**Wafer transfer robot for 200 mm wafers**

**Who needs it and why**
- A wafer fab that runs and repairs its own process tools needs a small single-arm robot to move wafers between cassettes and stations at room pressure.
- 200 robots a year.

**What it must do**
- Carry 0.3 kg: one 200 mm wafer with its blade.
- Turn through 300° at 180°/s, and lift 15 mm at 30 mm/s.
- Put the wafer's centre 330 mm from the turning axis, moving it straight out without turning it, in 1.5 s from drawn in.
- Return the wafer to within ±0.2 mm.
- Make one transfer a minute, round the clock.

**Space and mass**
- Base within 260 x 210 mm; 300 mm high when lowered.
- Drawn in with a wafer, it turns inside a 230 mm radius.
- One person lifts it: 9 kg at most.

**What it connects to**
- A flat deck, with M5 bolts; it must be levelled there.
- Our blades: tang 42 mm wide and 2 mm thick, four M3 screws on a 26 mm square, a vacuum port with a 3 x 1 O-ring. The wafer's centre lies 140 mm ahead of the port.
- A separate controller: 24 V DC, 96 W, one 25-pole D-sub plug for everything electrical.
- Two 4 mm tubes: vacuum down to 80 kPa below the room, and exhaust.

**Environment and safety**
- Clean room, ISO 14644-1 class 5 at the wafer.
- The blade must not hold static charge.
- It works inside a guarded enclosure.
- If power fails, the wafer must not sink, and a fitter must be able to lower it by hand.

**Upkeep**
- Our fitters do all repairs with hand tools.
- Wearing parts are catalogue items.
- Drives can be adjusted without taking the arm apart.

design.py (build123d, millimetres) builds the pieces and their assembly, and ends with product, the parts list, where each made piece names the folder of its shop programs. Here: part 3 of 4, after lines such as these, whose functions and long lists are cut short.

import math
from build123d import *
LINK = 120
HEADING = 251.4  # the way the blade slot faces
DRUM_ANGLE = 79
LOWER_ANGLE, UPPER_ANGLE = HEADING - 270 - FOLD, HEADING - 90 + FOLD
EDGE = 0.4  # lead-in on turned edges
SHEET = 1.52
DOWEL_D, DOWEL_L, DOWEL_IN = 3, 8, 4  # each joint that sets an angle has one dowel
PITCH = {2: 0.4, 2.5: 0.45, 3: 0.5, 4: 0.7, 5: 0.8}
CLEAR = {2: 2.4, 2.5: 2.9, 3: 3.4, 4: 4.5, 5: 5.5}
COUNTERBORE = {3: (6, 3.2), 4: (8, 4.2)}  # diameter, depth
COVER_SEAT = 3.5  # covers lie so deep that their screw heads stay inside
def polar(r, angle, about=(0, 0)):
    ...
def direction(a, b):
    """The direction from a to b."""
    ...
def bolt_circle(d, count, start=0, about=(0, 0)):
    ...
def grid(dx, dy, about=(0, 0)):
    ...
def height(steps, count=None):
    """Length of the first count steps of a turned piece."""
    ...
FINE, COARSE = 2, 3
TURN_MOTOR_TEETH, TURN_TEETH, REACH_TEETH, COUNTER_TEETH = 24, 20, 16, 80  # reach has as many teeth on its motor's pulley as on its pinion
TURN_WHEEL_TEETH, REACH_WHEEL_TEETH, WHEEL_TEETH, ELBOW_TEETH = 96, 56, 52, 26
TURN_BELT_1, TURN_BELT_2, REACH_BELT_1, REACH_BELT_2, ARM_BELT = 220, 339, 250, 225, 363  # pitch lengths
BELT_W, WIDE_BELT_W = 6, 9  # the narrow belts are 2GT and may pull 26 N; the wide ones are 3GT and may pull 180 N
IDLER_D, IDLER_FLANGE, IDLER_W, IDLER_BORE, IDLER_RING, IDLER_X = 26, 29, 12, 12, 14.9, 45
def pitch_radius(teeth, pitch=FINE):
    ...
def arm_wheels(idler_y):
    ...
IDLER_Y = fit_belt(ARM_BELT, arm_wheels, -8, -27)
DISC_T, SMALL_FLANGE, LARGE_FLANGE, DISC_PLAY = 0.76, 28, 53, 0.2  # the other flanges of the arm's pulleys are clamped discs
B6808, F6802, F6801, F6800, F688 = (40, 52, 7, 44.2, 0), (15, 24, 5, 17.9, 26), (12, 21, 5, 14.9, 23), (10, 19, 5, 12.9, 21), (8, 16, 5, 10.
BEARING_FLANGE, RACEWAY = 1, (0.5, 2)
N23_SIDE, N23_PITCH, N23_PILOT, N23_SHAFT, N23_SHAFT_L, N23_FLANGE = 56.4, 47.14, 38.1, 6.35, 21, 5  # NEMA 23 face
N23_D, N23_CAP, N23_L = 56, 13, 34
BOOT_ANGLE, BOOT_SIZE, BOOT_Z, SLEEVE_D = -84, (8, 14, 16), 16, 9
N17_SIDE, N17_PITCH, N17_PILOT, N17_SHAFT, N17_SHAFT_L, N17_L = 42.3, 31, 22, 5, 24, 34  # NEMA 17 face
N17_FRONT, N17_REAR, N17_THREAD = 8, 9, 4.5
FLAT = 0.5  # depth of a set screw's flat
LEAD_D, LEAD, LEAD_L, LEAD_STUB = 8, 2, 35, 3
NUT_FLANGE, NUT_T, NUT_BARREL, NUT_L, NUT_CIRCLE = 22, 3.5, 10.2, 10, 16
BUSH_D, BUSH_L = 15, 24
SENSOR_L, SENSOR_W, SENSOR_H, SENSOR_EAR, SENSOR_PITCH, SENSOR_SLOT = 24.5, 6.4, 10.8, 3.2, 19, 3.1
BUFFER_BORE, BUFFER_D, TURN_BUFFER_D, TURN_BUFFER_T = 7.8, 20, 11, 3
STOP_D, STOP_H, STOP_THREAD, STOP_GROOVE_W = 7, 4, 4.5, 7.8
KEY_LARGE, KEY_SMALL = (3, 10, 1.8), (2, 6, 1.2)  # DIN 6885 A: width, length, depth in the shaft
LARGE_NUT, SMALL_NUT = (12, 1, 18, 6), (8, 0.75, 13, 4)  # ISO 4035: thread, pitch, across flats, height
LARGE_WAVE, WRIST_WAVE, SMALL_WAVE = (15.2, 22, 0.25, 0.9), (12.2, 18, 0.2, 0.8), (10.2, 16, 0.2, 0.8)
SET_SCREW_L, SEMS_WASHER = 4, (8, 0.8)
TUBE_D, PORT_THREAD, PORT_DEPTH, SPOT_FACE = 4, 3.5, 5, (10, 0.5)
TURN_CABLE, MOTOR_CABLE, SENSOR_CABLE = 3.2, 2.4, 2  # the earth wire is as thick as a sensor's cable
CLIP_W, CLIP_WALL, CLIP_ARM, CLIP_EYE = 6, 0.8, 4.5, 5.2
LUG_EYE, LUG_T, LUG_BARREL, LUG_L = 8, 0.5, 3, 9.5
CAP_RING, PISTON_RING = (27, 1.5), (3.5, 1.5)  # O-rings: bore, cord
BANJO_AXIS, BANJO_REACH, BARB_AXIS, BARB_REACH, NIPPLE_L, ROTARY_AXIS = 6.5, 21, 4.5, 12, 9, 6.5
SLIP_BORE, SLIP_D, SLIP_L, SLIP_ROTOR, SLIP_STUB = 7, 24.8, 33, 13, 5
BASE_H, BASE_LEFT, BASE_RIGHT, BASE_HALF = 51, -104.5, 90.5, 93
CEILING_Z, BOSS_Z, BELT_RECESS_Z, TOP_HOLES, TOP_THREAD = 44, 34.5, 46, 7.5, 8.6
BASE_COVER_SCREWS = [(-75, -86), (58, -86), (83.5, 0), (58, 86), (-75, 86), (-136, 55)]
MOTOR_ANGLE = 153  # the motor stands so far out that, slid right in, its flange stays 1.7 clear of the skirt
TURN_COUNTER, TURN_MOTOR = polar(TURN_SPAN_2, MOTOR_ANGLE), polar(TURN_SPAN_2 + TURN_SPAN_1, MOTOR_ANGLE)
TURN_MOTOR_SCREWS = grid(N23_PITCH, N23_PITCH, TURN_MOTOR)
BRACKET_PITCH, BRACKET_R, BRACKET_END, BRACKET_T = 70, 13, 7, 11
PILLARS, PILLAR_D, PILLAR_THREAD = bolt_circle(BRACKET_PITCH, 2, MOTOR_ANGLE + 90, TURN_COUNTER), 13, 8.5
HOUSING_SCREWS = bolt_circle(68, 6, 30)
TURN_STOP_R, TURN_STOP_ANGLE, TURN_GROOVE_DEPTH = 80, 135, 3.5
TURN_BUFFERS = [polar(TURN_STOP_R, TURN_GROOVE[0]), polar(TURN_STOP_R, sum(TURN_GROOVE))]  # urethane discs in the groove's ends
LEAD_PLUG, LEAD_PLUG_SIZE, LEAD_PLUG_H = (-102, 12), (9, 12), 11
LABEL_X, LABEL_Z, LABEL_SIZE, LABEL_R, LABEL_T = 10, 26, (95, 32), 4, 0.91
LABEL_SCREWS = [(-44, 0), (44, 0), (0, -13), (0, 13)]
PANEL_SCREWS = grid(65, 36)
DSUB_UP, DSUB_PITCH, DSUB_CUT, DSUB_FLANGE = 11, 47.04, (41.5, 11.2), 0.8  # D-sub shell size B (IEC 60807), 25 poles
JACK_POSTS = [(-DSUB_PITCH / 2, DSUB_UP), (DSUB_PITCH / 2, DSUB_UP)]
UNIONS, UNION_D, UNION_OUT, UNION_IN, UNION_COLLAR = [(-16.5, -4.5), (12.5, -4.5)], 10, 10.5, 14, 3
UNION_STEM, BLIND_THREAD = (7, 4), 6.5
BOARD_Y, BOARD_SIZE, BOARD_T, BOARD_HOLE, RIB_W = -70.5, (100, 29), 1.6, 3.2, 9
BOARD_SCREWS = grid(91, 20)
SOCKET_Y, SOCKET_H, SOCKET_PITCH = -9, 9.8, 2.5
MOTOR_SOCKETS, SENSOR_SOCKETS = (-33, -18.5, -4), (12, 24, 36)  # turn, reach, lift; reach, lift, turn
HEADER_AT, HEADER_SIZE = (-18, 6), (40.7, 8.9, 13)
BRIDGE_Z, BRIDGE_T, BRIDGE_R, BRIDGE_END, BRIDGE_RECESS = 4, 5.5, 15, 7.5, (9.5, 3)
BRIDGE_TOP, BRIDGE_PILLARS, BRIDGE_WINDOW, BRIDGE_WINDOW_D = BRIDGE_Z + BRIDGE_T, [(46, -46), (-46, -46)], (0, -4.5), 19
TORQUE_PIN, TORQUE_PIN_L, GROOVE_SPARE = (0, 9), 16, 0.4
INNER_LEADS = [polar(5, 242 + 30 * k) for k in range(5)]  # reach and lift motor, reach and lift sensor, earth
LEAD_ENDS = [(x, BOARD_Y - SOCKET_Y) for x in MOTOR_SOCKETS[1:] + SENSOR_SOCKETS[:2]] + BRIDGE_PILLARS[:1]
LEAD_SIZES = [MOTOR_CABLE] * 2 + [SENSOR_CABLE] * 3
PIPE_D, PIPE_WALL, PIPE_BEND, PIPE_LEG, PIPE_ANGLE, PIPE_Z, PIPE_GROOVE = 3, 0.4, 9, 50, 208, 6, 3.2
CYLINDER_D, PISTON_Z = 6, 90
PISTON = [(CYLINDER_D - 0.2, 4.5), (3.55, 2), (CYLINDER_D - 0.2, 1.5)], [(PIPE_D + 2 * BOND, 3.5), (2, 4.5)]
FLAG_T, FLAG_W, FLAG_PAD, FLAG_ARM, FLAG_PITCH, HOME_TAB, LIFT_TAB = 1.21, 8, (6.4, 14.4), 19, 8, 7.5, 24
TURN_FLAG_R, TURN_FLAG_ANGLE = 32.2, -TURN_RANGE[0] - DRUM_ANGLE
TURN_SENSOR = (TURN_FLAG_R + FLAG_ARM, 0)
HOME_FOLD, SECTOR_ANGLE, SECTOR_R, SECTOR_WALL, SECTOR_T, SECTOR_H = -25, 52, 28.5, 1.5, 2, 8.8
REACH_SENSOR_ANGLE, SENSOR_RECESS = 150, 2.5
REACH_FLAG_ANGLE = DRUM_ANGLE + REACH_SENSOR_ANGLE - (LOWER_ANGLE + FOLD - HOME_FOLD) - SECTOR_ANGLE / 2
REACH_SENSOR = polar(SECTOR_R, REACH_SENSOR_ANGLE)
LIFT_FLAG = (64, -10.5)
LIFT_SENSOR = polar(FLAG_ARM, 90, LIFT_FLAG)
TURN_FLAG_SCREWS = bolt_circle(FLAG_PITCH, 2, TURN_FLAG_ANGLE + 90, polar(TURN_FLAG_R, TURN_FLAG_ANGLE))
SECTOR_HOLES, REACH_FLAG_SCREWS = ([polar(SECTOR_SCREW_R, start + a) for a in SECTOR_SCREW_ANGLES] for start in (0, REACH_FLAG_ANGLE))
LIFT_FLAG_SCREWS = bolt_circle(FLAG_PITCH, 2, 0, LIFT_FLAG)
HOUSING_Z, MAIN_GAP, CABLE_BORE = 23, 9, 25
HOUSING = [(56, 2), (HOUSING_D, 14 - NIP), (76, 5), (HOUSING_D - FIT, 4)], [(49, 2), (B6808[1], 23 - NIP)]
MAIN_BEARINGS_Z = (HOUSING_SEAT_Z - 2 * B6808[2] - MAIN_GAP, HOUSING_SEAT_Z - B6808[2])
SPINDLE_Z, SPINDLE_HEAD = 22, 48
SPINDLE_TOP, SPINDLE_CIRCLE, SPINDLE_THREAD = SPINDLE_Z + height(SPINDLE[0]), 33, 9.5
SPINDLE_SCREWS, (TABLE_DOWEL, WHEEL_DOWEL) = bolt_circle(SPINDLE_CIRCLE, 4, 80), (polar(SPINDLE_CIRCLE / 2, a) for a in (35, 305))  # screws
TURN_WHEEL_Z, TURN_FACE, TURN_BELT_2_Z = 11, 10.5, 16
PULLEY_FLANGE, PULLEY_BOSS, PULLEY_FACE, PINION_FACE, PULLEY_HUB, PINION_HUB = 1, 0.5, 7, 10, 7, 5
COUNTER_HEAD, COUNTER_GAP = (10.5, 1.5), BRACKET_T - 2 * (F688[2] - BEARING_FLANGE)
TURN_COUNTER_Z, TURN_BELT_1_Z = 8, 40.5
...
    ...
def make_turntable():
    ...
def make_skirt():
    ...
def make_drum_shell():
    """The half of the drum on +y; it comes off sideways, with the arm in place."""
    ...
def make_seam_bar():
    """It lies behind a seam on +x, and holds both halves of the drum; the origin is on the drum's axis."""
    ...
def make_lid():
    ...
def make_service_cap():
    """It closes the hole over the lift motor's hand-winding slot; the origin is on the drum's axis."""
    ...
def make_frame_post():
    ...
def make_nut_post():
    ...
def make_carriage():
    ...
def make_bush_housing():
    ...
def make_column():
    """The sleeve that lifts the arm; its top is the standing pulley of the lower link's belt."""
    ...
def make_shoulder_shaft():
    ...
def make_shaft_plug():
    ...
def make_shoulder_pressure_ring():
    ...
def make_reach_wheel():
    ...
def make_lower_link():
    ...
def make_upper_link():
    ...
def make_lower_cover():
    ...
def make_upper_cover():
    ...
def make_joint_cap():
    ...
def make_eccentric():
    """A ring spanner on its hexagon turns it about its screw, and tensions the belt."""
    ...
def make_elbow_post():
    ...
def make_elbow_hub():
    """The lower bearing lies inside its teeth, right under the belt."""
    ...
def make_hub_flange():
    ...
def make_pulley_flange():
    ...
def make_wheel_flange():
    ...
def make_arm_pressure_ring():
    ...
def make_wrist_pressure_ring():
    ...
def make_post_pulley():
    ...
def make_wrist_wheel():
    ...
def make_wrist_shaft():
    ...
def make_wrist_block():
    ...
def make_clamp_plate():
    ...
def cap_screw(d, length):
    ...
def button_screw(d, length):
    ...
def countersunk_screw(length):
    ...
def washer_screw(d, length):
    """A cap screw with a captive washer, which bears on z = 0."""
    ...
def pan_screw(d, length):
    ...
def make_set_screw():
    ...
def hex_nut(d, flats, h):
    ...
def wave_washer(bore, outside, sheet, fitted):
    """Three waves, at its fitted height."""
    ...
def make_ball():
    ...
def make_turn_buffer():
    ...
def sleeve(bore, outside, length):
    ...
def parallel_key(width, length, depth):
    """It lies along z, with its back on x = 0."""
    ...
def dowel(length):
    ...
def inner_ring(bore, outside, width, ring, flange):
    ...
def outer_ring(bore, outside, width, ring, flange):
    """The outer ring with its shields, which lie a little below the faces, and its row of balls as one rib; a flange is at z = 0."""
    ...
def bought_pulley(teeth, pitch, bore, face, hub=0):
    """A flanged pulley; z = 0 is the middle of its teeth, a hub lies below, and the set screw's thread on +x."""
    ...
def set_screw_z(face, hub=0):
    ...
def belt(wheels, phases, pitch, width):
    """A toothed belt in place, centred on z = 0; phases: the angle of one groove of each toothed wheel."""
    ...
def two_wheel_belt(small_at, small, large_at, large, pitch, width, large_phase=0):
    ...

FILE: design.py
def make_idler_wheel():
    with BuildPart() as wheel:
        revolve(turned([(IDLER_FLANGE, 0.7), (IDLER_D, IDLER_W - 2.2), (IDLER_FLANGE, 0.7)], [(IDLER_RING + 0.4, IDLER_W - 0.8)], 0.15), Axis.Z)
    return wheel.part


def motor_shaft(d, length):
    with BuildPart() as shaft:
        with Locations((0, 0, 6)):
            Cylinder(d / 2, length + 6, align=DOWN)
        with Locations((d / 2 - FLAT, 0, -length)):
            Box(1, d, 15, align=(Align.MIN, Align.CENTER, Align.MIN), mode=Mode.SUBTRACT)
    return shaft.part


def make_turn_motor_caps():
    """Motors stand on their flange at z = 0, shaft down."""
    with BuildPart() as caps:
        with BuildSketch():
            RectangleRounded(N23_SIDE, N23_SIDE, 5)
            with Locations(*grid(N23_PITCH, N23_PITCH)):
                Circle(2.55, mode=Mode.SUBTRACT)
        extrude(amount=N23_FLANGE)
        with Locations((0, 0, 0), (0, 0, N23_L - N23_CAP)):
            Cylinder(N23_D / 2, N23_CAP, align=UP)
        chamfer(rim(caps.part, N23_L), 1)
        Cylinder(N23_PILOT / 2, 1.6, align=DOWN)
        cut(drilled(N23_SHAFT + 0.1, 7.8), under([(0, 0)], -1.6))
    return caps.part


def make_turn_motor_stator():
    """The stator, with the black boot that its leads leave by."""
    with BuildPart() as stator:
        with Locations((0, 0, N23_CAP)):
            Cylinder(N23_D / 2, N23_L - 2 * N23_CAP, align=UP)
        with BuildSketch(Plane.XY.offset(BOOT_Z)):
            with Locations(polar(N23_D / 2, BOOT_ANGLE)):
                RectangleRounded(*BOOT_SIZE[:2], 2, rotation=BOOT_ANGLE)
            Circle(N23_D / 2, mode=Mode.SUBTRACT)
        extrude(amount=BOOT_SIZE[2])
    return stator.part


def size_17_caps(shaft, through=False):
    with BuildPart() as caps:
        Box(N17_SIDE, N17_SIDE, N17_FRONT, align=UP)
        with Locations((0, 0, N17_L)):
            Box(N17_SIDE, N17_SIDE, N17_REAR, align=DOWN)
        chamfer(caps.edges().filter_by(Axis.Z), 4.5)
        Cylinder(N17_PILOT / 2, 2, align=DOWN)
        with Locations((-N17_SIDE / 2, 0, N17_L - N17_REAR / 2)):  # the lead's plug
            Box(6, 14, 5)
        cut(drilled(shaft + 0.1, N17_L + 2 if through else 8.2), under([(0, 0)], -2))
        cut(drilled(3, N17_THREAD), under(grid(N17_PITCH, N17_PITCH), 0))
    return caps.part


def size_17_stator(bore=0):
    with BuildPart() as stator:
        with Locations((0, 0, N17_FRONT)):
            Box(N17_SIDE, N17_SIDE, N17_L - N17_FRONT - N17_REAR, align=UP)
        chamfer(stator.edges().filter_by(Axis.Z), 4.5)
        if bore:
            Hole(bore / 2)
    return stator.part


def make_lead_screw():
    """The lift motor's rotor: lead screw below, a slot for hand winding above."""
    with BuildPart() as rotor:
        with Locations((0, 0, -LEAD_L)):
            Cylinder(LEAD_D / 2, LEAD_L + N17_L + LEAD_STUB, align=UP)
        chamfer(rim(rotor.part, -LEAD_L), 0.8)
        with Locations((0, 0, N17_FRONT + 1)):
            Cylinder(10.5, N17_L - N17_FRONT - N17_REAR - 2, align=UP)
        with Locations((0, 0, N17_L + LEAD_STUB)):
            Box(LEAD_D + 1, 1.2, 2, align=DOWN, mode=Mode.SUBTRACT)
    return rotor.part


def make_lead_nut():
    with BuildPart() as nut:
        Cylinder(NUT_FLANGE / 2, NUT_T, align=UP)
        with Locations((0, 0, -NUT_L)):
            Cylinder(NUT_BARREL / 2, NUT_L + NUT_T + 1.5, align=UP)
        Hole(LEAD_D / 2 + 0.05)
        cut(drilled(3, NUT_T), on_top(NUT_HOLES, NUT_T))
    return nut.part


def make_guide_rod():
    with BuildPart() as rod:
        revolve(turned([(ROD_D - 0.01, ROD_L)], []), Axis.Z)
        cut(tapped(3, POST_THREAD), on_top([(0, 0)], ROD_L) + under([(0, 0)], 0))
    return rod.part


def make_ball_bush():
    with BuildPart() as bush:
        revolve(turned([(BUSH_D, BUSH_L)], [(ROD_D + 0.02, BUSH_L)]), Axis.Z)
    return bush.part


def make_slip_ring_housing():
    """Its upper end is z = 0."""
    with BuildPart() as housing:
        Cylinder(SLIP_D / 2, SLIP_L, align=DOWN)
        chamfer(housing.edges().filter_by(GeomType.CIRCLE), EDGE)
        cut(drilled(SLIP_BORE, SLIP_L, (SLIP_ROTOR + 0.1, SLIP_L - 2)), under([(0, 0)], -SLIP_L))
    return housing.part


def make_slip_ring_rotor():
    """The inner part, with the forked tab that keeps it from turning."""
    with BuildPart() as rotor:
        with BuildSketch(Plane.XY.offset(-SLIP_L - SLIP_STUB)):
            Rectangle(7, TORQUE_PIN[1] + 2, align=(Align.CENTER, Align.MIN))
            with Locations(polar(2, 90, TORQUE_PIN)):
                SlotCenterToCenter(4, DOWEL_D + 0.1, rotation=90, mode=Mode.SUBTRACT)
        extrude(amount=1)
        with Locations((0, 0, -SLIP_L - SLIP_STUB)):
            Cylinder(SLIP_ROTOR / 2, SLIP_L + SLIP_STUB - 2.05, align=UP)
        Hole(SLIP_BORE / 2)
    return rotor.part


def make_sensor():
    """Slotted optical switch: it stands on z = 0, and the flag passes along y."""
    with BuildPart() as sensor:
        with BuildSketch():
            RectangleRounded(SENSOR_L, SENSOR_W, 2.5)
        extrude(amount=SENSOR_EAR)
        Box(12, SENSOR_W, SENSOR_H, align=UP)
        with Locations((0, 0, SENSOR_EAR)):
            Box(SENSOR_SLOT, SENSOR_W, SENSOR_H, align=UP, mode=Mode.SUBTRACT)
        cut(drilled(3.3, SENSOR_EAR), on_top(bolt_circle(SENSOR_PITCH, 2), SENSOR_EAR))
    return sensor.part


def make_stop_pin():
    with BuildPart() as pin:
        Cylinder(STOP_D / 2, STOP_H, align=UP)
        chamfer(rim(pin.part, STOP_H), 0.4)
        Cylinder(2, STOP_THREAD, align=DOWN)
        with BuildSketch(Plane.XY.offset(STOP_H)):
            RegularPolygon(1.25, 6, major_radius=False)
        extrude(amount=-2, mode=Mode.SUBTRACT)
    return pin.part


def make_banjo():
    """Hose elbow: M5 stud down from z = 0, the tube's cap nut along x."""
    with BuildPart() as elbow:
        with BuildSketch(Plane.XY.offset(1)):
            Circle(4.5)
            Rectangle(11, 9, align=(Align.MIN, Align.CENTER))
        extrude(amount=9.5)
        Cylinder(4, 1, align=UP)
        Cylinder(2.5, PORT_THREAD, align=DOWN)
        with BuildSketch(Plane.XY.offset(10.5)):
            RegularPolygon(3.5, 6, major_radius=False)
        extrude(amount=2.5)
        with Locations(Pos(11, 0, BANJO_AXIS) * Rot(0, 90, 0)):
            Cylinder(2.8, 1.5, align=UP)
        with Locations(Pos(BANJO_REACH, 0, BANJO_AXIS) * Rot(0, 90, 0)):
            Cylinder(3.7, 8.5, align=DOWN)
        cut(drilled(2.5, BANJO_REACH), [Pos(BANJO_REACH, 0, BANJO_AXIS) * Rot(0, 90, 0)])
        cut(drilled(2.6, PORT_THREAD + BANJO_AXIS + 1.5), under([(0, 0)], -PORT_THREAD))
    return elbow.part


def make_barb_elbow():
    with BuildPart() as elbow:
        Box(8, 8, 7.5, align=UP)
        Cylinder(2.5, PORT_THREAD, align=DOWN)
        with BuildSketch(Plane.XY.offset(7.5)):
            RegularPolygon(3, 6, major_radius=False)
        extrude(amount=2)
        with Locations(Pos(BARB_REACH, 0, BARB_AXIS) * Rot(0, 90, 0)):
            Cylinder(1.7, BARB_REACH, align=DOWN)
        cut(drilled(1.8, BARB_REACH), [Pos(BARB_REACH, 0, BARB_AXIS) * Rot(0, 90, 0)])
        cut(drilled(2.2, PORT_THREAD + BARB_AXIS + 1.2), under([(0, 0)], -PORT_THREAD))
    return elbow.part


def make_barb_nipple():
    with BuildPart() as nipple:
        with BuildSketch():
            RegularPolygon(3.5, 6, major_radius=False)
        extrude(amount=3)
        Cylinder(2.5, PORT_THREAD, align=DOWN)
        Cylinder(1.7, NIPPLE_L, align=UP)
        Hole(0.9)
    return nipple.part


def make_rotary_stem():
    """The part of the rotary elbow that screws into the port."""
    with BuildPart() as stem:
        with BuildSketch():
            RegularPolygon(4, 6, major_radius=False)
        extrude(amount=2.5)
        Cylinder(2.5, PORT_THREAD, align=DOWN)
        Cylinder(2.5, 10.5, align=UP)
        with BuildSketch(Plane.XY.offset(10.5)):
            RegularPolygon(3.5, 6, major_radius=False)
        extrude(amount=2)
        cut(drilled(2.2, PORT_THREAD + ROTARY_AXIS + 1.2), under([(0, 0)], -PORT_THREAD))
        with Locations(Pos(0, 0, ROTARY_AXIS) * Rot(0, 90, 0)):
            Hole(1)
    return stem.part


def make_rotary_body():
    with BuildPart() as body:
        with Locations((0, 0, ROTARY_AXIS)):
            Cylinder(5.5, 7.9)
        with Locations(Pos(BARB_REACH, 0, ROTARY_AXIS) * Rot(0, 90, 0)):
            Cylinder(1.7, BARB_REACH, align=DOWN)
        Hole(2.52)
        with Locations((0, 0, ROTARY_AXIS)):
            Cylinder(4.2, 2.6, mode=Mode.SUBTRACT)
        cut(drilled(1.8, BARB_REACH), [Pos(BARB_REACH, 0, ROTARY_AXIS) * Rot(0, 90, 0)])
    return body.part


def make_union_body():
    with BuildPart() as union:
        with BuildSketch():
            RegularPolygon(6, 6, major_radius=False)
        extrude(amount=4)
        with Locations((0, 0, -UNION_IN)):
            Cylinder(UNION_D / 2, UNION_IN + UNION_OUT, align=UP)
        Hole(TUBE_D / 2 + 0.05)
        cut(drilled(*UNION_STEM), on_top([(0, 0)], UNION_OUT))
    return union.part


def make_union_collar():
    with BuildPart() as collar:
        Cylinder(UNION_D / 2, UNION_COLLAR, align=UP)
        fillet(rim(collar.part, UNION_COLLAR), 1)
        Cylinder(UNION_STEM[0] / 2 + 0.02, UNION_STEM[1], align=DOWN)
        Hole(TUBE_D / 2 + 0.05)
    return collar.part


def make_dsub():
    with BuildPart() as plug:
        with BuildSketch():
            RectangleRounded(53, 12.5, 1)
            with Locations(*bolt_circle(DSUB_PITCH, 2)):
                Circle(1.55, mode=Mode.SUBTRACT)
        extrude(amount=DSUB_FLANGE)
        for inset, mode in ((0, Mode.ADD), (0.5, Mode.SUBTRACT)):
            with BuildSketch(Plane.XY.offset(DSUB_FLANGE)) as shell:
                Trapezoid(40.5 - 2 * inset, 9.2 - 2 * inset, 80, rotation=180)
                fillet(shell.vertices(), 2.5 - inset)
            extrude(amount=5.8, mode=mode)
        with Locations(*[(2.77 * (k - (n - 1) / 2), y, DSUB_FLANGE) for n, y in ((13, 1.42), (12, -1.42)) for k in range(n)]):
            Cylinder(0.5, 5, align=UP)
        with BuildSketch():
            RectangleRounded(DSUB_CUT[0] - 1, DSUB_CUT[1] - 1, 2)
        extrude(amount=-12)
    return plug.part


def make_jack_post():
    with BuildPart() as post:
        with BuildSketch():
            RegularPolygon(2.4, 6, major_radius=False)
            Circle(1.1, mode=Mode.SUBTRACT)
        extrude(amount=5)
        Cylinder(1.5, 6, align=DOWN)
    return post.part


def make_lead_plug():
    """Panel plug of the turn motor's leads: a collar above the base, two catches under its top wall."""
    wall = BASE_H - CEILING_Z
    with BuildPart() as plug:
        with BuildSketch():
            RectangleRounded(LEAD_PLUG_SIZE[0] + 1.5, LEAD_PLUG_SIZE[1] + 1.5, 1)
        extrude(amount=3)
        with BuildSketch(Plane.XY.offset(-wall - 3)):
            RectangleRounded(LEAD_PLUG_SIZE[0] - 0.1, LEAD_PLUG_SIZE[1] - 0.1, 2.5)
        extrude(amount=wall + 3 + LEAD_PLUG_H)
        with BuildSketch(Plane.XZ):
            Polygon((-4.9, -wall), (-4.3, -wall - 2.5), (4.3, -wall - 2.5), (4.9, -wall), align=None)
        extrude(amount=2, both=True)
    return plug.part


def make_hole_plug():
    with BuildPart() as plug:
        Cylinder(PLUG_HEAD / 2, 0.7, align=UP)
        fillet(rim(plug.part, 0.7), 0.4)
        Cylinder(PLUG_HOLE / 2 - 0.05, LINK_WALL, align=DOWN)
        with Locations((0, 0, -LINK_WALL)):  # barb
            Cone(PLUG_HOLE / 2 - 0.3, PLUG_HOLE / 2 + 0.35, 2, align=DOWN)
        cut(drilled(PLUG_HOLE - 1.4, LINK_WALL + 2), under([(0, 0)], -LINK_WALL - 2))
        for angle in (45, 135):  # four legs
            Box(PLUG_HEAD, 2, LINK_WALL + 2, rotation=(0, 0, angle), align=DOWN, mode=Mode.SUBTRACT)
    return plug.part


def o_ring(bore, cord):
    with BuildPart() as ring:
        Torus((bore + cord) / 2, cord / 2)
    return ring.part


def clip_height(d):
    """How high a clip holds the middle of its cable."""
    return CLIP_WALL + d / 2

def cable_clip(d):
    """A P-clip that its screw draws tight; the cable runs along x, and the eye lies on +y."""
    with BuildPart() as clip:
        with BuildSketch():
            Rectangle(CLIP_W, CLIP_ARM + CLIP_EYE / 2, align=(Align.CENTER, Align.MIN))
        extrude(amount=2 * CLIP_WALL)
        with Locations(Pos(0, 0, clip_height(d)) * Rot(0, 90, 0)):
            Cylinder(clip_height(d) - 0.01, CLIP_W)
            Hole(d / 2)
        cut(drilled(CLEAR[2.5], 2 * CLIP_WALL), under([(0, CLIP_ARM)], 0))
    return clip.part


def make_earth_lug():
    """Its barrel points along x."""
    with BuildPart() as lug:
        with BuildSketch():
            Circle(LUG_EYE / 2)
            Rectangle(LUG_L - 3, LUG_BARREL - 1, align=(Align.MIN, Align.CENTER))
            Circle(2.15, mode=Mode.SUBTRACT)
        extrude(amount=LUG_T)
        with Locations(Pos(LUG_L, 0, LUG_BARREL / 2) * Rot(0, 90, 0)):
            Cylinder(LUG_BARREL / 2 - 0.05, 4.5, align=DOWN)
    return lug.part


def socket(length, width, h):
    """A keyed socket with its plug in."""
    with BuildPart() as housing:
        Box(length, width, 0.7 * h, align=UP)
        Box(length - 1.8, width - 1.6, h, align=UP)
        with Locations((0, -width / 2, 0.3 * h)):
            Box(3, 1.2, h, align=UP, mode=Mode.SUBTRACT)
    return housing.part


# ================================================================ cables
def copies(name, count):
    return [f"{name}-{k + 1}" for k in range(count)]


def xyz(place):
    return [round(v, 3) for v in (place.position if isinstance(place, Location) else place)]


def along(frame, x=0, y=0, z=0):
    return xyz((frame * Pos(x, y, z)).position - frame.position)


def at(body, frame, *points):
    return [(body, frame * Pos(*p)) for p in points]


def fixed(*points):
    return at("base", Location(), *points)


def from_socket(x, *low):
    return fixed(*[(x, BOARD_Y - SOCKET_Y, z) for z in (BOSS_Z - BOARD_T - SOCKET_H, *low)])


def under_bridge(k):
    """Lead k from the slip ring's inner part down through the bridge's window, and along its groove."""
    z = BRIDGE_Z + GROOVE_SPARE + LEAD_SIZES[k] / 2
    return fixed((*INNER_LEADS[k], SPINDLE_TOP - SLIP_L - SLIP_STUB), (*INNER_LEADS[k], z), (*LEAD_ENDS[k], z))


def on_floor(d, leaves, lane):
    """A lead from the slip ring's housing on to the drum's floor, and into its lane."""
    start = polar(OUTER_LEAD_R, leaves)
    return at("drum", Rot(0, 0, DRUM_ANGLE), (*start, SPINDLE_TOP), (*start, FLOOR_Z + 3.5), (*polar(28, lane), FLOOR_Z + clip_height(d)))


def lift_loop(d, leaves, lane, *upper):
    """The same, and on through the wide loop that takes the lift's stroke; upper: its corners (radius, z) on the carriage."""
    frame = Rot(0, 0, DRUM_ANGLE + lane)
    loop = at("drum", frame, (LOOP_R, 0, FLOOR_Z + clip_height(d))) + at("carriage", frame, *[(r, 0, z) for r, z in upper])
    return on_floor(d, leaves, lane) + [(*corner, LOOP_BEND) for corner in loop]


def cable(d, finish, way):
    """A cable along corners (body, place), each of them rounded to three and a quarter diameters, or to as many as it names."""
    points = [corner[1].position for corner in way]
    ways = [(b - a).normalized() for a, b in zip(points, points[1:])]
    through = [[way[0][0], xyz(points[0]), xyz(ways[0])]]
    for (body, _, *bend), p, a, b in zip(way[1:], points[1:], ways, ways[1:]):
        half, r = math.radians(a.get_angle(b)) / 2, (bend or [3.25])[0] * d
        if half < 0.01:
            through.append([body, xyz(p), xyz(a)])
            continue
        stations = [(p - a * r * math.tan(half), a), (p + b * r * math.tan(half), b)]
        if half > 0.4:
            stations.insert(1, (p + (b - a).normalized() * r * (1 / math.cos(half) - 1), (a + b).normalized()))
        through += [[body, xyz(q), xyz(t)] for q, t in stations]
    return {"d": d, "finish": finish, "through": through + [[way[-1][0], xyz(points[-1]), xyz(ways[-1])]]}


# ================================================================ assembly
if __name__ == "__main__":
    drum = Rot(0, 0, DRUM_ANGLE)
    shoulder = Rot(0, 0, LOWER_ANGLE)
    lower = shoulder * Pos(LINK, 0) * Rot(0, 0, 180)
    upper = shoulder * Pos(LINK, 0) * Rot(0, 0, UPPER_ANGLE - LOWER_ANGLE)
    wrist = upper * Pos(LINK, 0) * Rot(0, 0, HEADING - UPPER_ANGLE)
    flip = Rot(180, 0, 0)
    panel = BASE_SIDE.location * Pos(0, 0, SHEET)
    board = Pos(0, BOARD_Y, BOSS_Z) * flip
    upper_link = upper * Pos(0, 0, UPPER_Z)
    block = wrist * Pos(0, 0, BLOCK_Z)
    turn_motor, turn_counter = Pos(*TURN_MOTOR, BASE_H), Pos(*TURN_COUNTER)
    reach_motor, reach_counter = drum * Pos(*REACH_MOTOR, CARRIAGE_Z + MOTOR_PAD), drum * Pos(*REACH_COUNTER)
    lift_motor = drum * Pos(*LIFT_MOTOR, CARRIAGE_Z + MOTOR_PAD)
    turn_sensor = Pos(*TURN_SENSOR, BOSS_Z) * flip
    reach_sensor = drum * Pos(*REACH_SENSOR, CARRIAGE_Z + SENSOR_RECESS) * Rot(0, 0, REACH_SENSOR_ANGLE) * flip
    lift_sensor = drum * Pos(*LIFT_SENSOR, FLOOR_Z) * Rot(0, 0, 90)
    idlers = [lower * Pos(IDLER_X, IDLER_Y, LOWER_Z + LOWER_IDLER_Z - IDLER_W), upper_link * Pos(IDLER_X, IDLER_Y, UPPER_BOSS_Z - IDLER_W)]
    eccentrics = [place * Pos(0, 0, -height(ECCENTRIC[0], 1)) * Rot(0, 0, ECCENTRIC_ANGLE) for place in idlers]
    caps = [shoulder * Pos(0, 0, LOWER_Z + LOWER_H - CAP_SUNK), upper * Pos(0, 0, UPPER_Z + UPPER_H)]
    banjos = [upper_link * PORT_FACE.location * Rot(0, 0, PORT_DROOP), block * BLOCK_PORT_FACE.location]
    barbs = [upper_link * BARB_FACE.location, shoulder * Pos(0, 0, PLUG_SEAT_Z + height(SHAFT_PLUG[0]))]
    nipple, standpipe = lower * Pos(0, 0, POST_Z) * POST_PORT_FACE.location, Rot(0, 0, PIPE_ANGLE) * Pos(0, 0, PIPE_Z)
    slip_screw = drum * Pos(0, 0, SPINDLE_Z) * SLIP_SCREW_FACE.location * Pos(0, 0, (SLIP_D - SPINDLE_HEAD) / 2 + SET_SCREW_L)
    bridge_seat = BRIDGE_Z + BRIDGE_RECESS[1]
    lugs = [Pos(*BRIDGE_PILLARS[0], bridge_seat) * Rot(0, 0, direction(BRIDGE_PILLARS[0], INNER_LEADS[-1])) * flip, drum * Pos(*EARTH_SCREW, CARRIAGE_TOP) * Rot(0, 0, EARTH_LANE)]

    def facing(bottom, top, frame=Location()):
        """Two flanged bearings in a bore from bottom to top."""
        return [frame * Pos(0, 0, bottom - BEARING_FLANGE), frame * Pos(0, 0, top + BEARING_FLANGE) * flip]

    main_bearings = [Pos(0, 0, z) for z in MAIN_BEARINGS_Z]
    counter_bearings = facing(BOSS_Z - BRACKET_T, BOSS_Z, turn_counter) + facing(COUNTER_Z, COUNTER_Z + COUNTER_L, reach_counter)
    shoulder_bearings = facing(COLUMN_Z, COLUMN_TOP, shoulder)
    elbow_bearings = facing(HUB_Z - DISC_T, HUB_TOP - HUB_RECESS[1], lower)
    wrist_bearings = facing(UPPER_Z + UPPER_BOSS_Z, UPPER_Z + UPPER_H - WRIST_RECESS[1], wrist)
    shoulder_ring, elbow_ring, wrist_ring = shoulder_bearings[0] * flip, elbow_bearings[1] * flip, wrist_bearings[0] * flip
    post_pulley = lower * Pos(0, 0, POST_STEP_Z + DISC_T)
    dowels = [shoulder * Pos(*DOWEL_AT, SHAFT_Z + height(SHOULDER_SHAFT[0], 3)), drum * Pos(*TABLE_DOWEL, SPINDLE_TOP - DOWEL_IN), drum * Pos(*WHEEL_DOWEL, SPINDLE_Z + DOWEL_IN) * flip,
              drum * Pos(*COLUMN_DOWEL, CARRIAGE_TOP + DOWEL_IN) * flip, upper * Pos(*HUB_DOWEL, HUB_Z + height(ELBOW_HUB[0], 3)), wrist * Pos(*WRIST_DOWEL, WRIST_SHAFT_Z + height(WRIST_SHAFT[0], 3))]

    # Bought pulleys: place, then teeth, pitch, bore, face and hub
    pulleys = {
        "Turn motor pulley": (Pos(*TURN_MOTOR, TURN_BELT_1_Z), (TURN_MOTOR_TEETH, FINE, N23_SHAFT, PULLEY_FACE, PULLEY_HUB)),
        "Turn counter pulley": (turn_counter * Pos(0, 0, TURN_BELT_1_Z), (COUNTER_TEETH, FINE, F688[0], PULLEY_FACE, 0)),
        "Turn pinion": (turn_counter * Pos(0, 0, TURN_BELT_2_Z), (TURN_TEETH, COARSE, F688[0], PINION_FACE, 0)),
        "Reach motor pulley": (drum * Pos(*REACH_MOTOR, REACH_BELT_1_Z), (REACH_TEETH, FINE, N17_SHAFT, PULLEY_FACE, PULLEY_HUB)),
        "Reach counter pulley": (reach_counter * Pos(0, 0, REACH_BELT_1_Z), (COUNTER_TEETH, FINE, F688[0], PULLEY_FACE, 0)),
        "Reach pinion": (reach_counter * Pos(0, 0, REACH_BELT_2_Z), (REACH_TEETH, COARSE, F688[0], PINION_FACE, PINION_HUB)),
    }
    set_screws = [place * Pos(bore / 2 - FLAT + SET_SCREW_L, 0, set_screw_z(face, hub)) * Rot(0, 90, 0) for place, (_, _, bore, face, hub) in pulleys.values()] + [slip_screw]

    # Clips at both ends of each loop; the sensor's lead comes to the carriage from below
    on_lane = [drum * Rot(0, 0, lane) * Pos(r, 0) for r, lane in FLOOR_CLIPS]
    motor_clips = [place * Pos(0, 0, z) for z in (FLOOR_Z, CARRIAGE_TOP) for place in on_lane[:2]]
    sensor_clips = [place * Pos(0, 0, FLOOR_Z) for place in on_lane[2:]] + [on_lane[2] * Pos(0, 0, CARRIAGE_Z) * Rot(0, 180, 0)]

    def pulley(name):
        return pulleys[name][0] * bought_pulley(*pulleys[name][1])

    def each(part, places, frame=Location()):
        return [frame * place * part for place in places]

    m3x8, m3x10, m4x12 = cap_screw(3, 8), cap_screw(3, 10), cap_screw(4, 12)
    m2_5x5, m2_5x6, m3x6_button = button_screw(2.5, 5), button_screw(2.5, 6), button_screw(3, 6)
    sunk_3, sunk_4 = COUNTERBORE[3][1], COUNTERBORE[4][1]

    assembly = Compound(children=[
        Location() * make_base(),  # Base-1
        *each(make_turn_buffer(), on_top(TURN_BUFFERS, BASE_H - TURN_GROOVE_DEPTH)),  # Turn buffer
        Pos(0, 0, COVER_SEAT - SHEET) * make_base_cover(),  # Base cover-1
        *each(m3x6_button, under(BASE_COVER_SCREWS, COVER_SEAT - SHEET)),  # Base cover screw
        BASE_FRONT.location * make_label_plate(),  # Label plate-1
        *each(pan_screw(2, 4), on_face(BASE_FRONT, LABEL_SCREWS, LABEL_T)),  # Label screw
        BASE_SIDE.location * make_connector_plate(),  # Connector plate-1
        *each(pan_screw(3, 6), on_face(BASE_SIDE, PANEL_SCREWS, SHEET)),  # Connector plate screw
        panel * Pos(0, DSUB_UP) * make_dsub(),  # Controller plug-1
        *each(make_jack_post(), on_top(JACK_POSTS, DSUB_FLANGE), panel),  # Jack post
        *each(hex_nut(3, 5.5, 2.4), under(JACK_POSTS, -SHEET), panel),  # Jack post nut
        *each(make_union_body(), on_top(UNIONS, 0), panel),  # Union body
        *each(make_union_collar(), on_top(UNIONS, UNION_OUT), panel),  # Union collar
        *each(hex_nut(UNION_D, 12, 3), under(UNIONS, -SHEET), panel),  # Union nut
        Pos(*LEAD_PLUG, BASE_H) * make_lead_plug(),  # Motor lead plug-1
        board * make_junction_board(),  # Junction board-1
        *each(m3x6_button, on_top(BOARD_SCREWS, BOARD_T), board),  # Board screw
        *each(socket(12.4, 5.75, SOCKET_H), on_top([(x, SOCKET_Y) for x in MOTOR_SOCKETS], BOARD_T), board),  # Motor socket
        *each(socket(9.9, 5.75, SOCKET_H), on_top([(x, SOCKET_Y) for x in SENSOR_SOCKETS], BOARD_T), board),  # Sensor socket
        board * Pos(*HEADER_AT, BOARD_T) * socket(*HEADER_SIZE),  # Ribbon header-1
        Pos(0, 0, BRIDGE_Z) * make_bridge(),  # Bridge-1
        *each(button_screw(4, 10), [lugs[0] * Pos(0, 0, LUG_T), *under(BRIDGE_PILLARS[1:], bridge_seat)]),  # Bridge screw
        Pos(*TORQUE_PIN, BRIDGE_Z) * dowel(TORQUE_PIN_L),  # Torque pin-1
        standpipe * make_standpipe(),  # Standpipe-1
        Pos(0, 0, PISTON_Z) * make_piston(),  # Piston-1
        Pos(0, 0, PISTON_Z + height(PISTON[0], 1) + PISTON[0][1][1] / 2) * o_ring(*PISTON_RING),  # Piston ring-1
        Pos(0, 0, SPINDLE_TOP) * make_slip_ring_rotor(),  # Slip ring core-1
        drum * Pos(0, 0, SPINDLE_TOP) * make_slip_ring_housing(),  # Slip ring housing-1
        Pos(0, 0, HOUSING_Z) * make_bearing_housing(),  # Bearing housing-1
        *each(m4x12, under(HOUSING_SCREWS, HOUSING_Z + height(HOUSING[0], 2))),  # Housing screw
        *each(outer_ring(*B6808), main_bearings),  # Main bearing outer
        *each(inner_ring(*B6808), main_bearings),  # Main bearing inner
        Pos(0, 0, MAIN_BEARINGS_Z[1] - MAIN_GAP) * make_outer_spacer(),  # Outer spacer-1
        Pos(0, 0, MAIN_BEARINGS_Z[1] - MAIN_GAP) * make_inner_spacer(),  # Inner spacer-1
        turn_motor * make_turn_motor_caps(),  # Turn motor caps-1
        turn_motor * make_turn_motor_stator(),  # Turn motor stator-1
        turn_motor * motor_shaft(N23_SHAFT, N23_SHAFT_L),  # Turn motor shaft-1
        *each(washer_screw(3, 10), on_top(TURN_MOTOR_SCREWS, BASE_H + N23_FLANGE)),  # Turn motor screw
        pulley("Turn motor pulley"),  # Turn motor pulley-1
        pulley("Turn counter pulley"),  # Counter pulley-1
        pulley("Turn pinion"),  # Turn pinion-1
        pulley("Reach motor pulley"),  # Reach motor pulley-1
        pulley("Reach counter pulley"),  # Counter pulley-2
        pulley("Reach pinion"),  # Reach pinion-1
        *each(make_set_screw(), set_screws),  # Set screw
        turn_counter * Pos(0, 0, BOSS_Z - BRACKET_T) * Rot(0, 0, MOTOR_ANGLE + 90) * make_countershaft_bracket(),  # Countershaft bracket-1
        *each(cap_screw(4, 18), under(PILLARS, BOSS_Z - BRACKET_T)),  # Bracket screw
        reach_counter * Pos(0, 0, COUNTER_Z) * Rot(0, 0, COUNTER_ANGLE + 90) * make_countershaft_housing(),  # Countershaft housing-1
        *each(m4x12, on_top(COUNTER_SCREWS, CARRIAGE_TOP + COUNTER_T), drum),  # Countershaft screw
        *each(outer_ring(*F688), counter_bearings),  # Counter bearing outer
        *each(inner_ring(*F688), counter_bearings),  # Counter bearing inner
        counter_bearings[0] * Pos(0, 0, F688[2]) * sleeve(F688[0] + 0.1, COUNTER_HEAD[0], COUNTER_GAP),  # Counter spacer-1
        turn_counter * Pos(0, 0, TURN_COUNTER_Z) * make_turn_countershaft(),  # Turn countershaft-1
        Pos(0, 0, TURN_BELT_1_Z) * two_wheel_belt(TURN_MOTOR, TURN_MOTOR_TEETH, TURN_COUNTER, COUNTER_TEETH, FINE, BELT_W),  # Turn motor belt-1
        Pos(0, 0, TURN_BELT_2_Z) * two_wheel_belt(TURN_COUNTER, TURN_TEETH, (0, 0), TURN_WHEEL_TEETH, COARSE, WIDE_BELT_W, DRUM_ANGLE),  # Turn wheel belt-1
        *each(make_sensor(), [turn_sensor, reach_sensor, lift_sensor]),  # Home sensor
        *each(button_screw(3, 8), [s * p for s in (turn_sensor, reach_sensor, lift_sensor) for p in on_top(bolt_circle(SENSOR_PITCH, 2), SENSOR_EAR)]),  # Sensor screw
        drum * Pos(0, 0, SPINDLE_Z) * make_spindle(),  # Spindle-1
        drum * Pos(0, 0, TURN_WHEEL_Z) * make_turn_wheel(),  # Turn wheel-1
        *each(cap_screw(3, 16), under(SPINDLE_SCREWS, TURN_WHEEL_Z + sunk_3), drum),  # Wheel screw
        drum * Rot(0, 0, TURN_FLAG_ANGLE) * Pos(TURN_FLAG_R, 0, TURN_WHEEL_Z + TURN_FACE) * make_home_flag(),  # Home flag-1
        shoulder * Rot(0, 0, REACH_FLAG_ANGLE) * Pos(0, 0, SHAFT_Z + REACH_FACE) * make_reach_flag(),  # Reach flag-1
        drum * Pos(*LIFT_FLAG, CARRIAGE_Z) * Rot(0, 0, 90) * flip * make_lift_flag(),  # Lift flag-1
        *each(m2_5x5, on_top(TURN_FLAG_SCREWS, TURN_WHEEL_Z + TURN_FACE + FLAG_T), drum),  # Turn flag screw
        *each(m2_5x6, on_top(REACH_FLAG_SCREWS, SHAFT_Z + REACH_FACE + SECTOR_T), shoulder),  # Reach flag screw
        *each(m2_5x5, under(LIFT_FLAG_SCREWS, CARRIAGE_Z - FLAG_T), drum),  # Lift flag screw
        drum * Pos(0, 0, TABLE_Z) * make_turntable(),  # Turntable-1
        *each(m4x12, on_top(SPINDLE_SCREWS, FLOOR_Z), drum),  # Spindle screw
        drum * Pos(*TURN_STOP, TABLE_Z) * flip * cap_screw(4, 8),  # Turn stop screw-1
        shoulder * Pos(-REACH_STOP_R, 0, SHAFT_Z + height(SHOULDER_SHAFT[0], 3)) * flip * make_stop_pin(),  # Stop pin-1
        *each(dowel(DOWEL_L), dowels),  # Dowel
        *each(make_guide_rod(), on_top(RODS, FLOOR_Z - ROD_SEAT), drum),  # Guide rod
        *each(make_frame_post(), on_top(POSTS, FLOOR_Z), drum),  # Frame post
        *each(m3x10, under(RODS + POSTS, TABLE_Z + sunk_3), drum),  # Floor screw
        *each(sleeve(BUFFER_BORE, BUFFER_D, LOWER_BUFFER), on_top(RODS, FLOOR_Z), drum),  # Lower buffer
        *each(sleeve(BUFFER_BORE, BUFFER_D, UPPER_BUFFER), on_top(RODS, LID_Z - UPPER_BUFFER), drum),  # Upper buffer
        drum * Pos(*LIFT_MOTOR, FLOOR_Z - NUT_POST_SEAT) * make_nut_post(),  # Nut post-1
        drum * Pos(*LIFT_MOTOR, NUT_Z) * make_lead_nut(),  # Lead nut-1
        *each(cap_screw(3, 30), under(NUT_SCREWS[::2], TABLE_Z + sunk_3), drum),  # Nut screw
        *each(m3x10, under(NUT_SCREWS[1::2], TABLE_Z + sunk_3), drum),  # Nut post screw
        drum * Pos(0, 0, TABLE_Z) * make_skirt(),  # Skirt-1
        *each(countersunk_screw(8), under(SKIRT_SCREWS, TABLE_Z), drum),  # Skirt screw
        *each(make_drum_shell(), [Rot(0, 0, a) * Pos(0, 0, SEAM_Z) for a in SEAM_ANGLES], drum),  # Drum shell
        *each(make_seam_bar(), [Rot(0, 0, a) * Pos(0, 0, SEAM_BAR_Z) for a in SEAM_ANGLES], drum),  # Seam bar
        *each(button_screw(3, 8), [Rot(0, 0, a) * Pos(0, 0, SEAM_Z) * p for a in SEAM_ANGLES for p in on_side(DRUM_D / 2 - SHELL_SPOT[1], SHELL_HOLES)], drum),  # Shell screw
        drum * Pos(0, 0, LID_Z) * make_lid(),  # Lid-1
        *each(m3x10, on_top(RODS + POSTS + SEAM_BARS, LID_TOP - sunk_3), drum),  # Lid screw
        drum * Rot(0, 0, SERVICE_ANGLE) * Pos(0, 0, LID_TOP) * make_service_cap(),  # Service cap-1
        drum * Pos(*LIFT_MOTOR, LID_TOP + RING_Z) * o_ring(*CAP_RING),  # Cap ring-1
        drum * Pos(0, 0, CARRIAGE_Z) * make_carriage(),  # Carriage-1
        *each(make_bush_housing(), on_top(RODS, GUIDE_Z), drum),  # Bush housing
        *each(make_ball_bush(), [Pos(*rod, GUIDE_Z + z) for rod in RODS for z in (0, GUIDE_L - BUSH_L)], drum),  # Ball bush
        *each(m3x10, on_top(BUSH_SCREWS, CARRIAGE_TOP + GUIDE_T), drum),  # Bush screw
        lift_motor * size_17_caps(LEAD_D, through=True),  # Lift motor caps-1
        lift_motor * size_17_stator(21.4),  # Lift motor stator-1
        lift_motor * make_lead_screw(),  # Lead screw-1
        *each(m3x6_button, under(LIFT_MOTOR_SCREWS, CARRIAGE_Z), drum),  # Lift motor screw
        reach_motor * Rot(0, 0, -90) * size_17_caps(N17_SHAFT),  # Reach motor caps-1
        reach_motor * size_17_stator(),  # Reach motor stator-1
        reach_motor * motor_shaft(N17_SHAFT, N17_SHAFT_L),  # Reach motor shaft-1
        *each(m3x6_button, under(REACH_MOTOR_SCREWS, CARRIAGE_Z), drum),  # Reach motor screw
        counter_bearings[3] * Pos(0, 0, -COUNTER_HEAD[1]) * make_reach_countershaft(),  # Reach countershaft-1
        drum * Pos(0, 0, REACH_BELT_1_Z) * two_wheel_belt(REACH_MOTOR, REACH_TEETH, REACH_COUNTER, COUNTER_TEETH, FINE, BELT_W),  # Reach motor belt-1
        drum * Pos(0, 0, REACH_BELT_2_Z) * two_wheel_belt(REACH_COUNTER, REACH_TEETH, (0, 0), REACH_WHEEL_TEETH, COARSE, WIDE_BELT_W, LOWER_ANGLE - DRUM_ANGLE),  # Reach wheel belt-1
        drum * Pos(0, 0, COLUMN_Z) * make_column(),  # Column-1
        *each(m4x12, under(COLUMN_SCREWS, CARRIAGE_Z + sunk_4), drum),  # Column screw
        *each(outer_ring(*F6802), shoulder_bearings),  # Shoulder bearing outer
        *each(inner_ring(*F6802), shoulder_bearings),  # Shoulder bearing inner
        shoulder_ring * make_shoulder_pressure_ring(),  # Shoulder pressure ring-1
        shoulder_ring * Pos(0, 0, height(LARGE_RING[0])) * wave_washer(*LARGE_WAVE),  # Shoulder wave washer-1
        shoulder * Pos(0, 0, SHAFT_Z) * make_shoulder_shaft(),  # Shoulder shaft-1
        shoulder * Pos(0, 0, PLUG_SEAT_Z) * make_shaft_plug(),  # Shaft plug-1
        shoulder * Pos(LARGE_NUT[0] / 2 - KEY_LARGE[2], 0, SHAFT_Z + SHAFT_KEY_Z) * parallel_key(*KEY_LARGE),  # Shoulder key-1
        shoulder * Pos(0, 0, SHAFT_Z) * make_reach_wheel(),  # Reach wheel-1
        shoulder * Pos(0, 0, SHAFT_Z + height(REACH_WHEEL[1], 1)) * flip * hex_nut(LARGE_NUT[0], *LARGE_NUT[2:]),  # Shoulder nut-1
        lower * Pos(0, 0, LOWER_Z) * make_lower_link(),  # Lower link-1
        *each(m3x8, on_top(FLANGE_SCREWS, DECK_Z + DECK_T), shoulder),  # Flange screw
        lower * Pos(0, 0, LOWER_Z + COVER_SEAT - SHEET) * make_lower_cover(),  # Lower cover-1
        *each(m2_5x6, under(LOWER_COVER_SCREWS, LOWER_Z + COVER_SEAT - SHEET), lower),  # Lower cover screw
        lower * Pos(0, 0, LOWER_BELT_Z) * belt(arm_wheels(IDLER_Y), (DRUM_ANGLE - LOWER_ANGLE, UPPER_ANGLE - LOWER_ANGLE), COARSE, WIDE_BELT_W),  # Lower belt-1

        *each(make_joint_cap(), caps),  # Joint cap
        *each(m3x10, [cap * p for cap in caps for p in on_top(CAP_SCREWS, CAP_T - sunk_3)]),  # Cap screw
        *each(make_idler_wheel(), [p * Pos(0, 0, 0.4) for p in idlers]),  # Idler wheel
        *each(sleeve(IDLER_BORE, IDLER_RING, IDLER_W), idlers),  # Idler inner ring
        *each(make_eccentric(), eccentrics),  # Eccentric
        *each(cap_screw(3, 20), [p * Pos(ECCENTRICITY, 0, sunk_3) * flip for p in eccentrics]),  # Eccentric screw
        lower * Pos(0, 0, POST_Z) * make_elbow_post(),  # Elbow post-1
        lower * Pos(0, 0, POST_Z + BALL_D / 2) * make_ball(),  # Post ball-1
        nipple * make_barb_nipple(),  # Barb nipple-1
        lower * Pos(0, 0, POST_TOP) * make_rotary_stem(),  # Rotary elbow stem-1
        upper * Pos(0, 0, POST_TOP) * make_rotary_body(),  # Rotary elbow body-1
        *each(cap_screw(3, 12), under(ELBOW_SCREWS, POST_Z + sunk_3), lower),  # Post screw
        *each(outer_ring(*F6800), elbow_bearings),  # Elbow bearing outer
        *each(inner_ring(*F6800), elbow_bearings),  # Elbow bearing inner
        elbow_ring * make_arm_pressure_ring(),  # Arm pressure ring-1
        elbow_ring * Pos(0, 0, height(SMALL_RING[0])) * wave_washer(*SMALL_WAVE),  # Arm wave washer-1
        post_pulley * make_post_pulley(),  # Post pulley-1
        *each(make_pulley_flange(), [Pos(0, 0, -DISC_T), Pos(0, 0, ARM_FACE)], post_pulley),  # Pulley flange
        *each(parallel_key(*KEY_SMALL), [frame * Pos(SMALL_NUT[0] / 2 - KEY_SMALL[2], 0, z) for frame, z in ((lower, POST_Z + POST_KEY_Z), (wrist, WRIST_SHAFT_Z + WRIST_KEY_Z))]),  # Arm key
        *each(hex_nut(SMALL_NUT[0], *SMALL_NUT[2:]), [post_pulley * Pos(0, 0, ARM_FACE + DISC_T), wrist * Pos(0, 0, WRIST_WHEEL_Z - DISC_T) * flip]),  # Arm nut
        upper * Pos(0, 0, HUB_Z) * make_elbow_hub(),  # Elbow hub-1
        upper * Pos(0, 0, HUB_Z - DISC_T) * make_hub_flange(),  # Hub flange-1
        *each(m3x8, under(ELBOW_SCREWS, HUB_Z + height(ELBOW_HUB[0], 3) + sunk_3), upper),  # Hub screw
        upper_link * make_upper_link(),  # Upper link-1
        upper_link * Pos(0, 0, COVER_SEAT - SHEET) * make_upper_cover(),  # Upper cover-1
        *each(m2_5x6, under(UPPER_COVER_SCREWS, COVER_SEAT - SHEET), upper_link),  # Upper cover screw
        upper * Pos(0, 0, UPPER_BELT_Z) * belt(arm_wheels(IDLER_Y), (HEADING - UPPER_ANGLE, LOWER_ANGLE - UPPER_ANGLE), COARSE, WIDE_BELT_W),  # Upper belt-1
        upper_link * PLUG_FACE.location * make_hole_plug(),  # Hole plug-1
        *each(make_banjo(), banjos),  # Hose elbow
        *each(make_barb_elbow(), barbs),  # Barb elbow
        *each(outer_ring(*F6801), wrist_bearings),  # Wrist bearing outer
        *each(inner_ring(*F6801), wrist_bearings),  # Wrist bearing inner
        wrist_ring * make_wrist_pressure_ring(),  # Wrist pressure ring-1
        wrist_ring * Pos(0, 0, height(WRIST_RING[0])) * wave_washer(*WRIST_WAVE),  # Wrist wave washer-1
        wrist * Pos(0, 0, WRIST_SHAFT_Z) * make_wrist_shaft(),  # Wrist shaft-1
        wrist * Pos(0, 0, WRIST_WHEEL_Z) * make_wrist_wheel(),  # Wrist wheel-1
        wrist * Pos(0, 0, WRIST_WHEEL_Z - DISC_T) * make_wheel_flange(),  # Wheel flange-1
        block * make_wrist_block(),  # Wrist block-1
        *each(m3x10, on_top(BLOCK_SCREWS, BLOCK_SCREW_Z), block),  # Block screw
        block * Pos(0, 0, BLOCK_H) * make_clamp_plate(),  # Clamp plate-1
        *each(countersunk_screw(10), on_top(CLAMP_SCREWS, BLOCK_H + CLAMP_T), block),  # Clamp screw
        *each(cable_clip(MOTOR_CABLE), motor_clips),  # Motor cable clip
        *each(cable_clip(SENSOR_CABLE), sensor_clips),  # Sensor cable clip
        *each(m2_5x6, [clip * Pos(0, CLIP_ARM, 2 * CLIP_WALL) for clip in motor_clips + sensor_clips]),  # Clip screw
        *each(make_earth_lug(), lugs),  # Earth lug
        lugs[1] * Pos(0, 0, LUG_T) * button_screw(4, 6),  # Earth screw-1
    ])

    # ------------------------------------------------------------ pieces
    ALUMINIUM, STAINLESS, SATIN = "aluminium 6061-T6", "stainless steel 303", "#c4c5c3 anodised aluminium"

    def made(names, material, finish):
        return {name: {"folder": name.lower().replace(" ", "_"), "material": material, "finish": finish} for name in names}

    def bought(name, material, finish, grams, **more):
        return {"bought": name, "material": material, "finish": finish, "grams": grams, **more}

    def thread(male, d, start, end, pitch=None):
        return {"male": male, "d": d, "pitch": pitch or PITCH[d], "from": list(start), "to": list(end)}

    def bearing(name, label, grams):
        return {f"{name} bearing outer": bought(label, "stainless steel 420", "ground steel", 0.65 * grams), f"{name} bearing inner": bought(label, "stainless steel 420", "ground steel", 0.35 * grams)}

    def pulley_sheet(name, grams):
        teeth, pitch, bore, face, hub = pulleys[name][1]
        z = set_screw_z(face, hub)
        label = f"flanged timing pulley {pitch}GT, {teeth} teeth, for {face - 1} mm belt, bore {bore}, {'with' if hub else 'no'} hub, one set screw"
        return bought(label, "aluminium 6061", "aluminium", grams, threads=[thread(False, 3, (bore / 2, 0, z), (pitch_radius(teeth, pitch) + (1.4 if hub else -1.6), 0, z))])

    def belt_sheet(length, pitch, width):
        label = f"timing belt {pitch}GT, {pitch} mm pitch, {width} wide, endless, {length} long, {length // pitch} teeth"
        return bought(label, "rubber", "black rubber", round(length * width * pitch * 0.0007, 1), flexible=True)

    TURN_STEPPER = "round stepper motor size 23, 56 x 34, D shaft 6.35, two-phase 1.8 deg, 24 V 1.5 A, 0.37 N m"
    REACH_STEPPER = "two-phase stepper motor size 17, 34 long, side plug, D shaft 5 x 24, 24 V 0.84 A, 0.26 N m"
    LIFT_STEPPER = "lead screw stepper motor 17 x 34, Tr8 x 2, 35 long, 24 V 1.2 A, 0.26 N m"
    IDLER, UNION = f"belt idler pulley {IDLER_D} x {IDLER_W}, smooth, flanged, ball bearing bore {IDLER_BORE}", "bulkhead push-in union M10x1, 4 mm tube"
    SLIP_RING, ROTARY = f"through-bore slip ring {SLIP_BORE} x {SLIP_D} x {SLIP_L}, 18 ways, 2 A, gold contacts", "miniature rotary barb elbow M5, 4 mm tube, for vacuum"
    motor_threads = [thread(False, 3, (x, y, 0), (x, y, N17_THREAD)) for x, y in grid(N17_PITCH, N17_PITCH)]
    port_thread = [thread(True, 5, (0, 0, 0), (0, 0, -PORT_THREAD))]
    screws = {
        "ISO4762 M3x8": ("Flange screw", "Hub screw"),
        "ISO4762 M3x10": ("Floor screw", "Nut post screw", "Lid screw", "Bush screw", "Cap screw", "Block screw"),
        "ISO4762 M3x12": ("Post screw",),
        "ISO4762 M3x16": ("Wheel screw",),
        "ISO4762 M3x20": ("Eccentric screw",),
        "ISO4762 M3x30": ("Nut screw",),
        "ISO4762 M4x8": ("Turn stop screw",),
        "ISO4762 M4x12": ("Housing screw", "Spindle screw", "Column screw", "Countershaft screw"),
        "ISO4762 M4x18": ("Bracket screw",),
        "ISO7380 M2.5x5": ("Turn flag screw", "Lift flag screw"),
        "ISO7380 M2.5x6": ("Reach flag screw", "Clip screw", "Lower cover screw", "Upper cover screw"),
        "ISO7380 M3x6": ("Base cover screw", "Board screw", "Lift motor screw", "Reach motor screw"),
        "ISO7380 M3x8": ("Sensor screw", "Shell screw"),
        "ISO7380 M4x6": ("Earth screw",),
        "ISO7380 M4x10": ("Bridge screw",),
        "ISO7045 M2x4": ("Label screw",),
        "ISO7045 M3x6": ("Connector plate screw",),
        "ISO10642 M3x8": ("Skirt screw",),
        "ISO10642 M3x10": ("Clamp screw",),
        "ISO4026 M3x4": ("Set screw",),
        "ISO4032 M3": ("Jack post nut",),
        "ISO4035 M8x0.75": ("Arm nut",),
        "ISO4035 M12x1": ("Shoulder nut",),
        "ISO2338 3x8": ("Dowel",),
        "ISO2338 3x16": ("Torque pin",),
        "BALL 4": ("Post ball",),
    }
    pieces = {
        **made(("Base", "Turntable", "Skirt", "Drum shell", "Seam bar", "Lid", "Lower link", "Upper link", "Joint cap", "Wrist block", "Clamp plate"), ALUMINIUM, SATIN),
        **made(("Bearing housing", "Countershaft bracket", "Countershaft housing", "Frame post", "Nut post", "Carriage", "Bush housing", "Reach flag"), ALUMINIUM, SATIN),
        **made(("Turn wheel", "Reach wheel", "Column", "Elbow hub", "Post pulley", "Wrist wheel"), ALUMINIUM, "#55554f hard anodised aluminium"),
        **made(("Bridge",), ALUMINIUM, "aluminium"),
        **made(("Base cover", "Lower cover", "Upper cover"), "aluminium 5052-H32", SATIN),
        **made(("Label plate",), "aluminium 5052-H32", "#33292f paint"),
        **made(("Spindle", "Inner spacer", "Outer spacer", "Turn countershaft", "Reach countershaft", "Shoulder shaft", "Shoulder pressure ring"), STAINLESS, "stainless steel"),
        **made(("Elbow post",), "alloy steel 42CrMo4", "nickel"),
        **made(("Eccentric", "Wrist shaft", "Arm pressure ring", "Wrist pressure ring"), STAINLESS, "stainless steel"),
        **made(("Connector plate", "Home flag", "Lift flag", "Hub flange", "Pulley flange", "Wheel flange", "Standpipe"), "stainless steel 304", "stainless steel"),
        **made(("Piston", "Shaft plug"), "brass C360", "brass"),
        **made(("Service cap",), "acetal (POM)", "#cfcfc8 plastic"),
        **made(("Junction board",), "FR4", "green"),
        **{name: {"bought": size, "finish": "stainless steel"} for size, names in screws.items() for name in names},
        "Turn motor screw": bought("socket cap screw M3 x 10 with captive washer 8 x 0.8", "stainless steel 304", "stainless steel", 1.2, threads=[thread(True, 3, (0, 0, 0), (0, 0, SEMS_WASHER[1] - 10))]),
        **bearing("Main", "thin section angular contact bearing 40 x 52 x 7, matched pair, light preload, 3.4 kN", 32),
        **bearing("Counter", "flanged ball bearing F688ZZ 8 x 16 x 5", 4.4),
        **bearing("Shoulder", "flanged ball bearing F6802ZZ 15 x 24 x 5, conductive grease", 8),
        **bearing("Elbow", "flanged ball bearing F6800ZZ 10 x 19 x 5, conductive grease", 6),
        **bearing("Wrist", "flanged ball bearing F6801ZZ 12 x 21 x 5, conductive grease", 7),
        "Shoulder wave washer": bought("wave spring washer 15 x 22 x 0.25, for 15 mm shaft, 35 N", "spring steel", "steel", 0.39, flexible=True),
        "Arm wave washer": bought("wave spring washer 10 x 16 x 0.2, for 10 mm shaft, 30 N", "spring steel", "steel", 0.19, flexible=True),
        "Wrist wave washer": bought("wave spring washer 12 x 18 x 0.2, for 12 mm shaft, 25 N", "spring steel", "steel", 0.22, flexible=True),
        # A motor's mass is shared among its pieces by estimate
        "Turn motor caps": bought(TURN_STEPPER, "die-cast aluminium", "aluminium", 205),
        "Turn motor stator": bought(TURN_STEPPER, "laminated steel", "black paint", 170),
        "Turn motor shaft": bought(TURN_STEPPER, STAINLESS, "ground steel", 7),
        "Reach motor caps": bought(REACH_STEPPER, "die-cast aluminium", "aluminium", 53, threads=motor_threads),
        "Reach motor stator": bought(REACH_STEPPER, "laminated steel", "black paint", 165),
        "Reach motor shaft": bought(REACH_STEPPER, STAINLESS, "ground steel", 4),
        "Lift motor caps": bought(LIFT_STEPPER, "die-cast aluminium", "aluminium", 53, threads=motor_threads),
        "Lift motor stator": bought(LIFT_STEPPER, "laminated steel", "black paint", 130),
        "Lead screw": bought(LIFT_STEPPER, "stainless steel 304", "rolled steel", 58, threads=[thread(True, LEAD_D, (0, 0, -3), (0, 0, -LEAD_L), LEAD)]),
        "Lead nut": bought(LIFT_STEPPER, "phosphor bronze", "brass", 14, threads=[thread(False, LEAD_D, (0, 0, -NUT_L), (0, 0, NUT_T + 1.5), LEAD)] + [thread(False, 3, (x, y, 0), (x, y, NUT_T)) for x, y in NUT_HOLES]),
        "Turn motor pulley": pulley_sheet("Turn motor pulley", 8),
        "Reach motor pulley": pulley_sheet("Reach motor pulley", 4),
        "Counter pulley": pulley_sheet("Turn counter pulley", 46),
        "Turn pinion": pulley_sheet("Turn pinion", 7),
        "Reach pinion": pulley_sheet("Reach pinion", 7),
        "Turn motor belt": belt_sheet(TURN_BELT_1, FINE, BELT_W),
        "Turn wheel belt": belt_sheet(TURN_BELT_2, COARSE, WIDE_BELT_W),
        "Reach motor belt": belt_sheet(REACH_BELT_1, FINE, BELT_W),
        "Reach wheel belt": belt_sheet(REACH_BELT_2, COARSE, WIDE_BELT_W),
        "Lower belt": belt_sheet(ARM_BELT, COARSE, WIDE_BELT_W),
        "Upper belt": belt_sheet(ARM_BELT, COARSE, WIDE_BELT_W),
        "Idler wheel": bought(IDLER, "aluminium 6061", "aluminium", 12),
        "Idler inner ring": bought(IDLER, "stainless steel 420", "ground steel", 6),
        "Counter spacer": bought(f"bearing spacer 8 x 10.5 x {COUNTER_GAP}", "stainless steel 304", "stainless steel", 0.8),
        "Guide rod": bought(f"linear shaft 8 h6 x {ROD_L}, hardened, both ends tapped M3", "bearing steel", "ground steel", 35,
                            threads=[thread(False, 3, (0, 0, 0), (0, 0, POST_THREAD)), thread(False, 3, (0, 0, ROD_L), (0, 0, ROD_L - POST_THREAD))]),
        "Ball bush": bought(f"linear ball bush {ROD_D} x {BUSH_D} x {BUSH_L}, standard, 274 N", "bearing steel", "ground steel", 16),
        **{f"{end} buffer": bought(f"urethane shaft buffer {ROD_D} x {BUFFER_D} x {length}, 90 Shore A", "rubber", "#c8a050 rubber", 1.3) for end, length in (("Lower", LOWER_BUFFER), ("Upper", UPPER_BUFFER))},
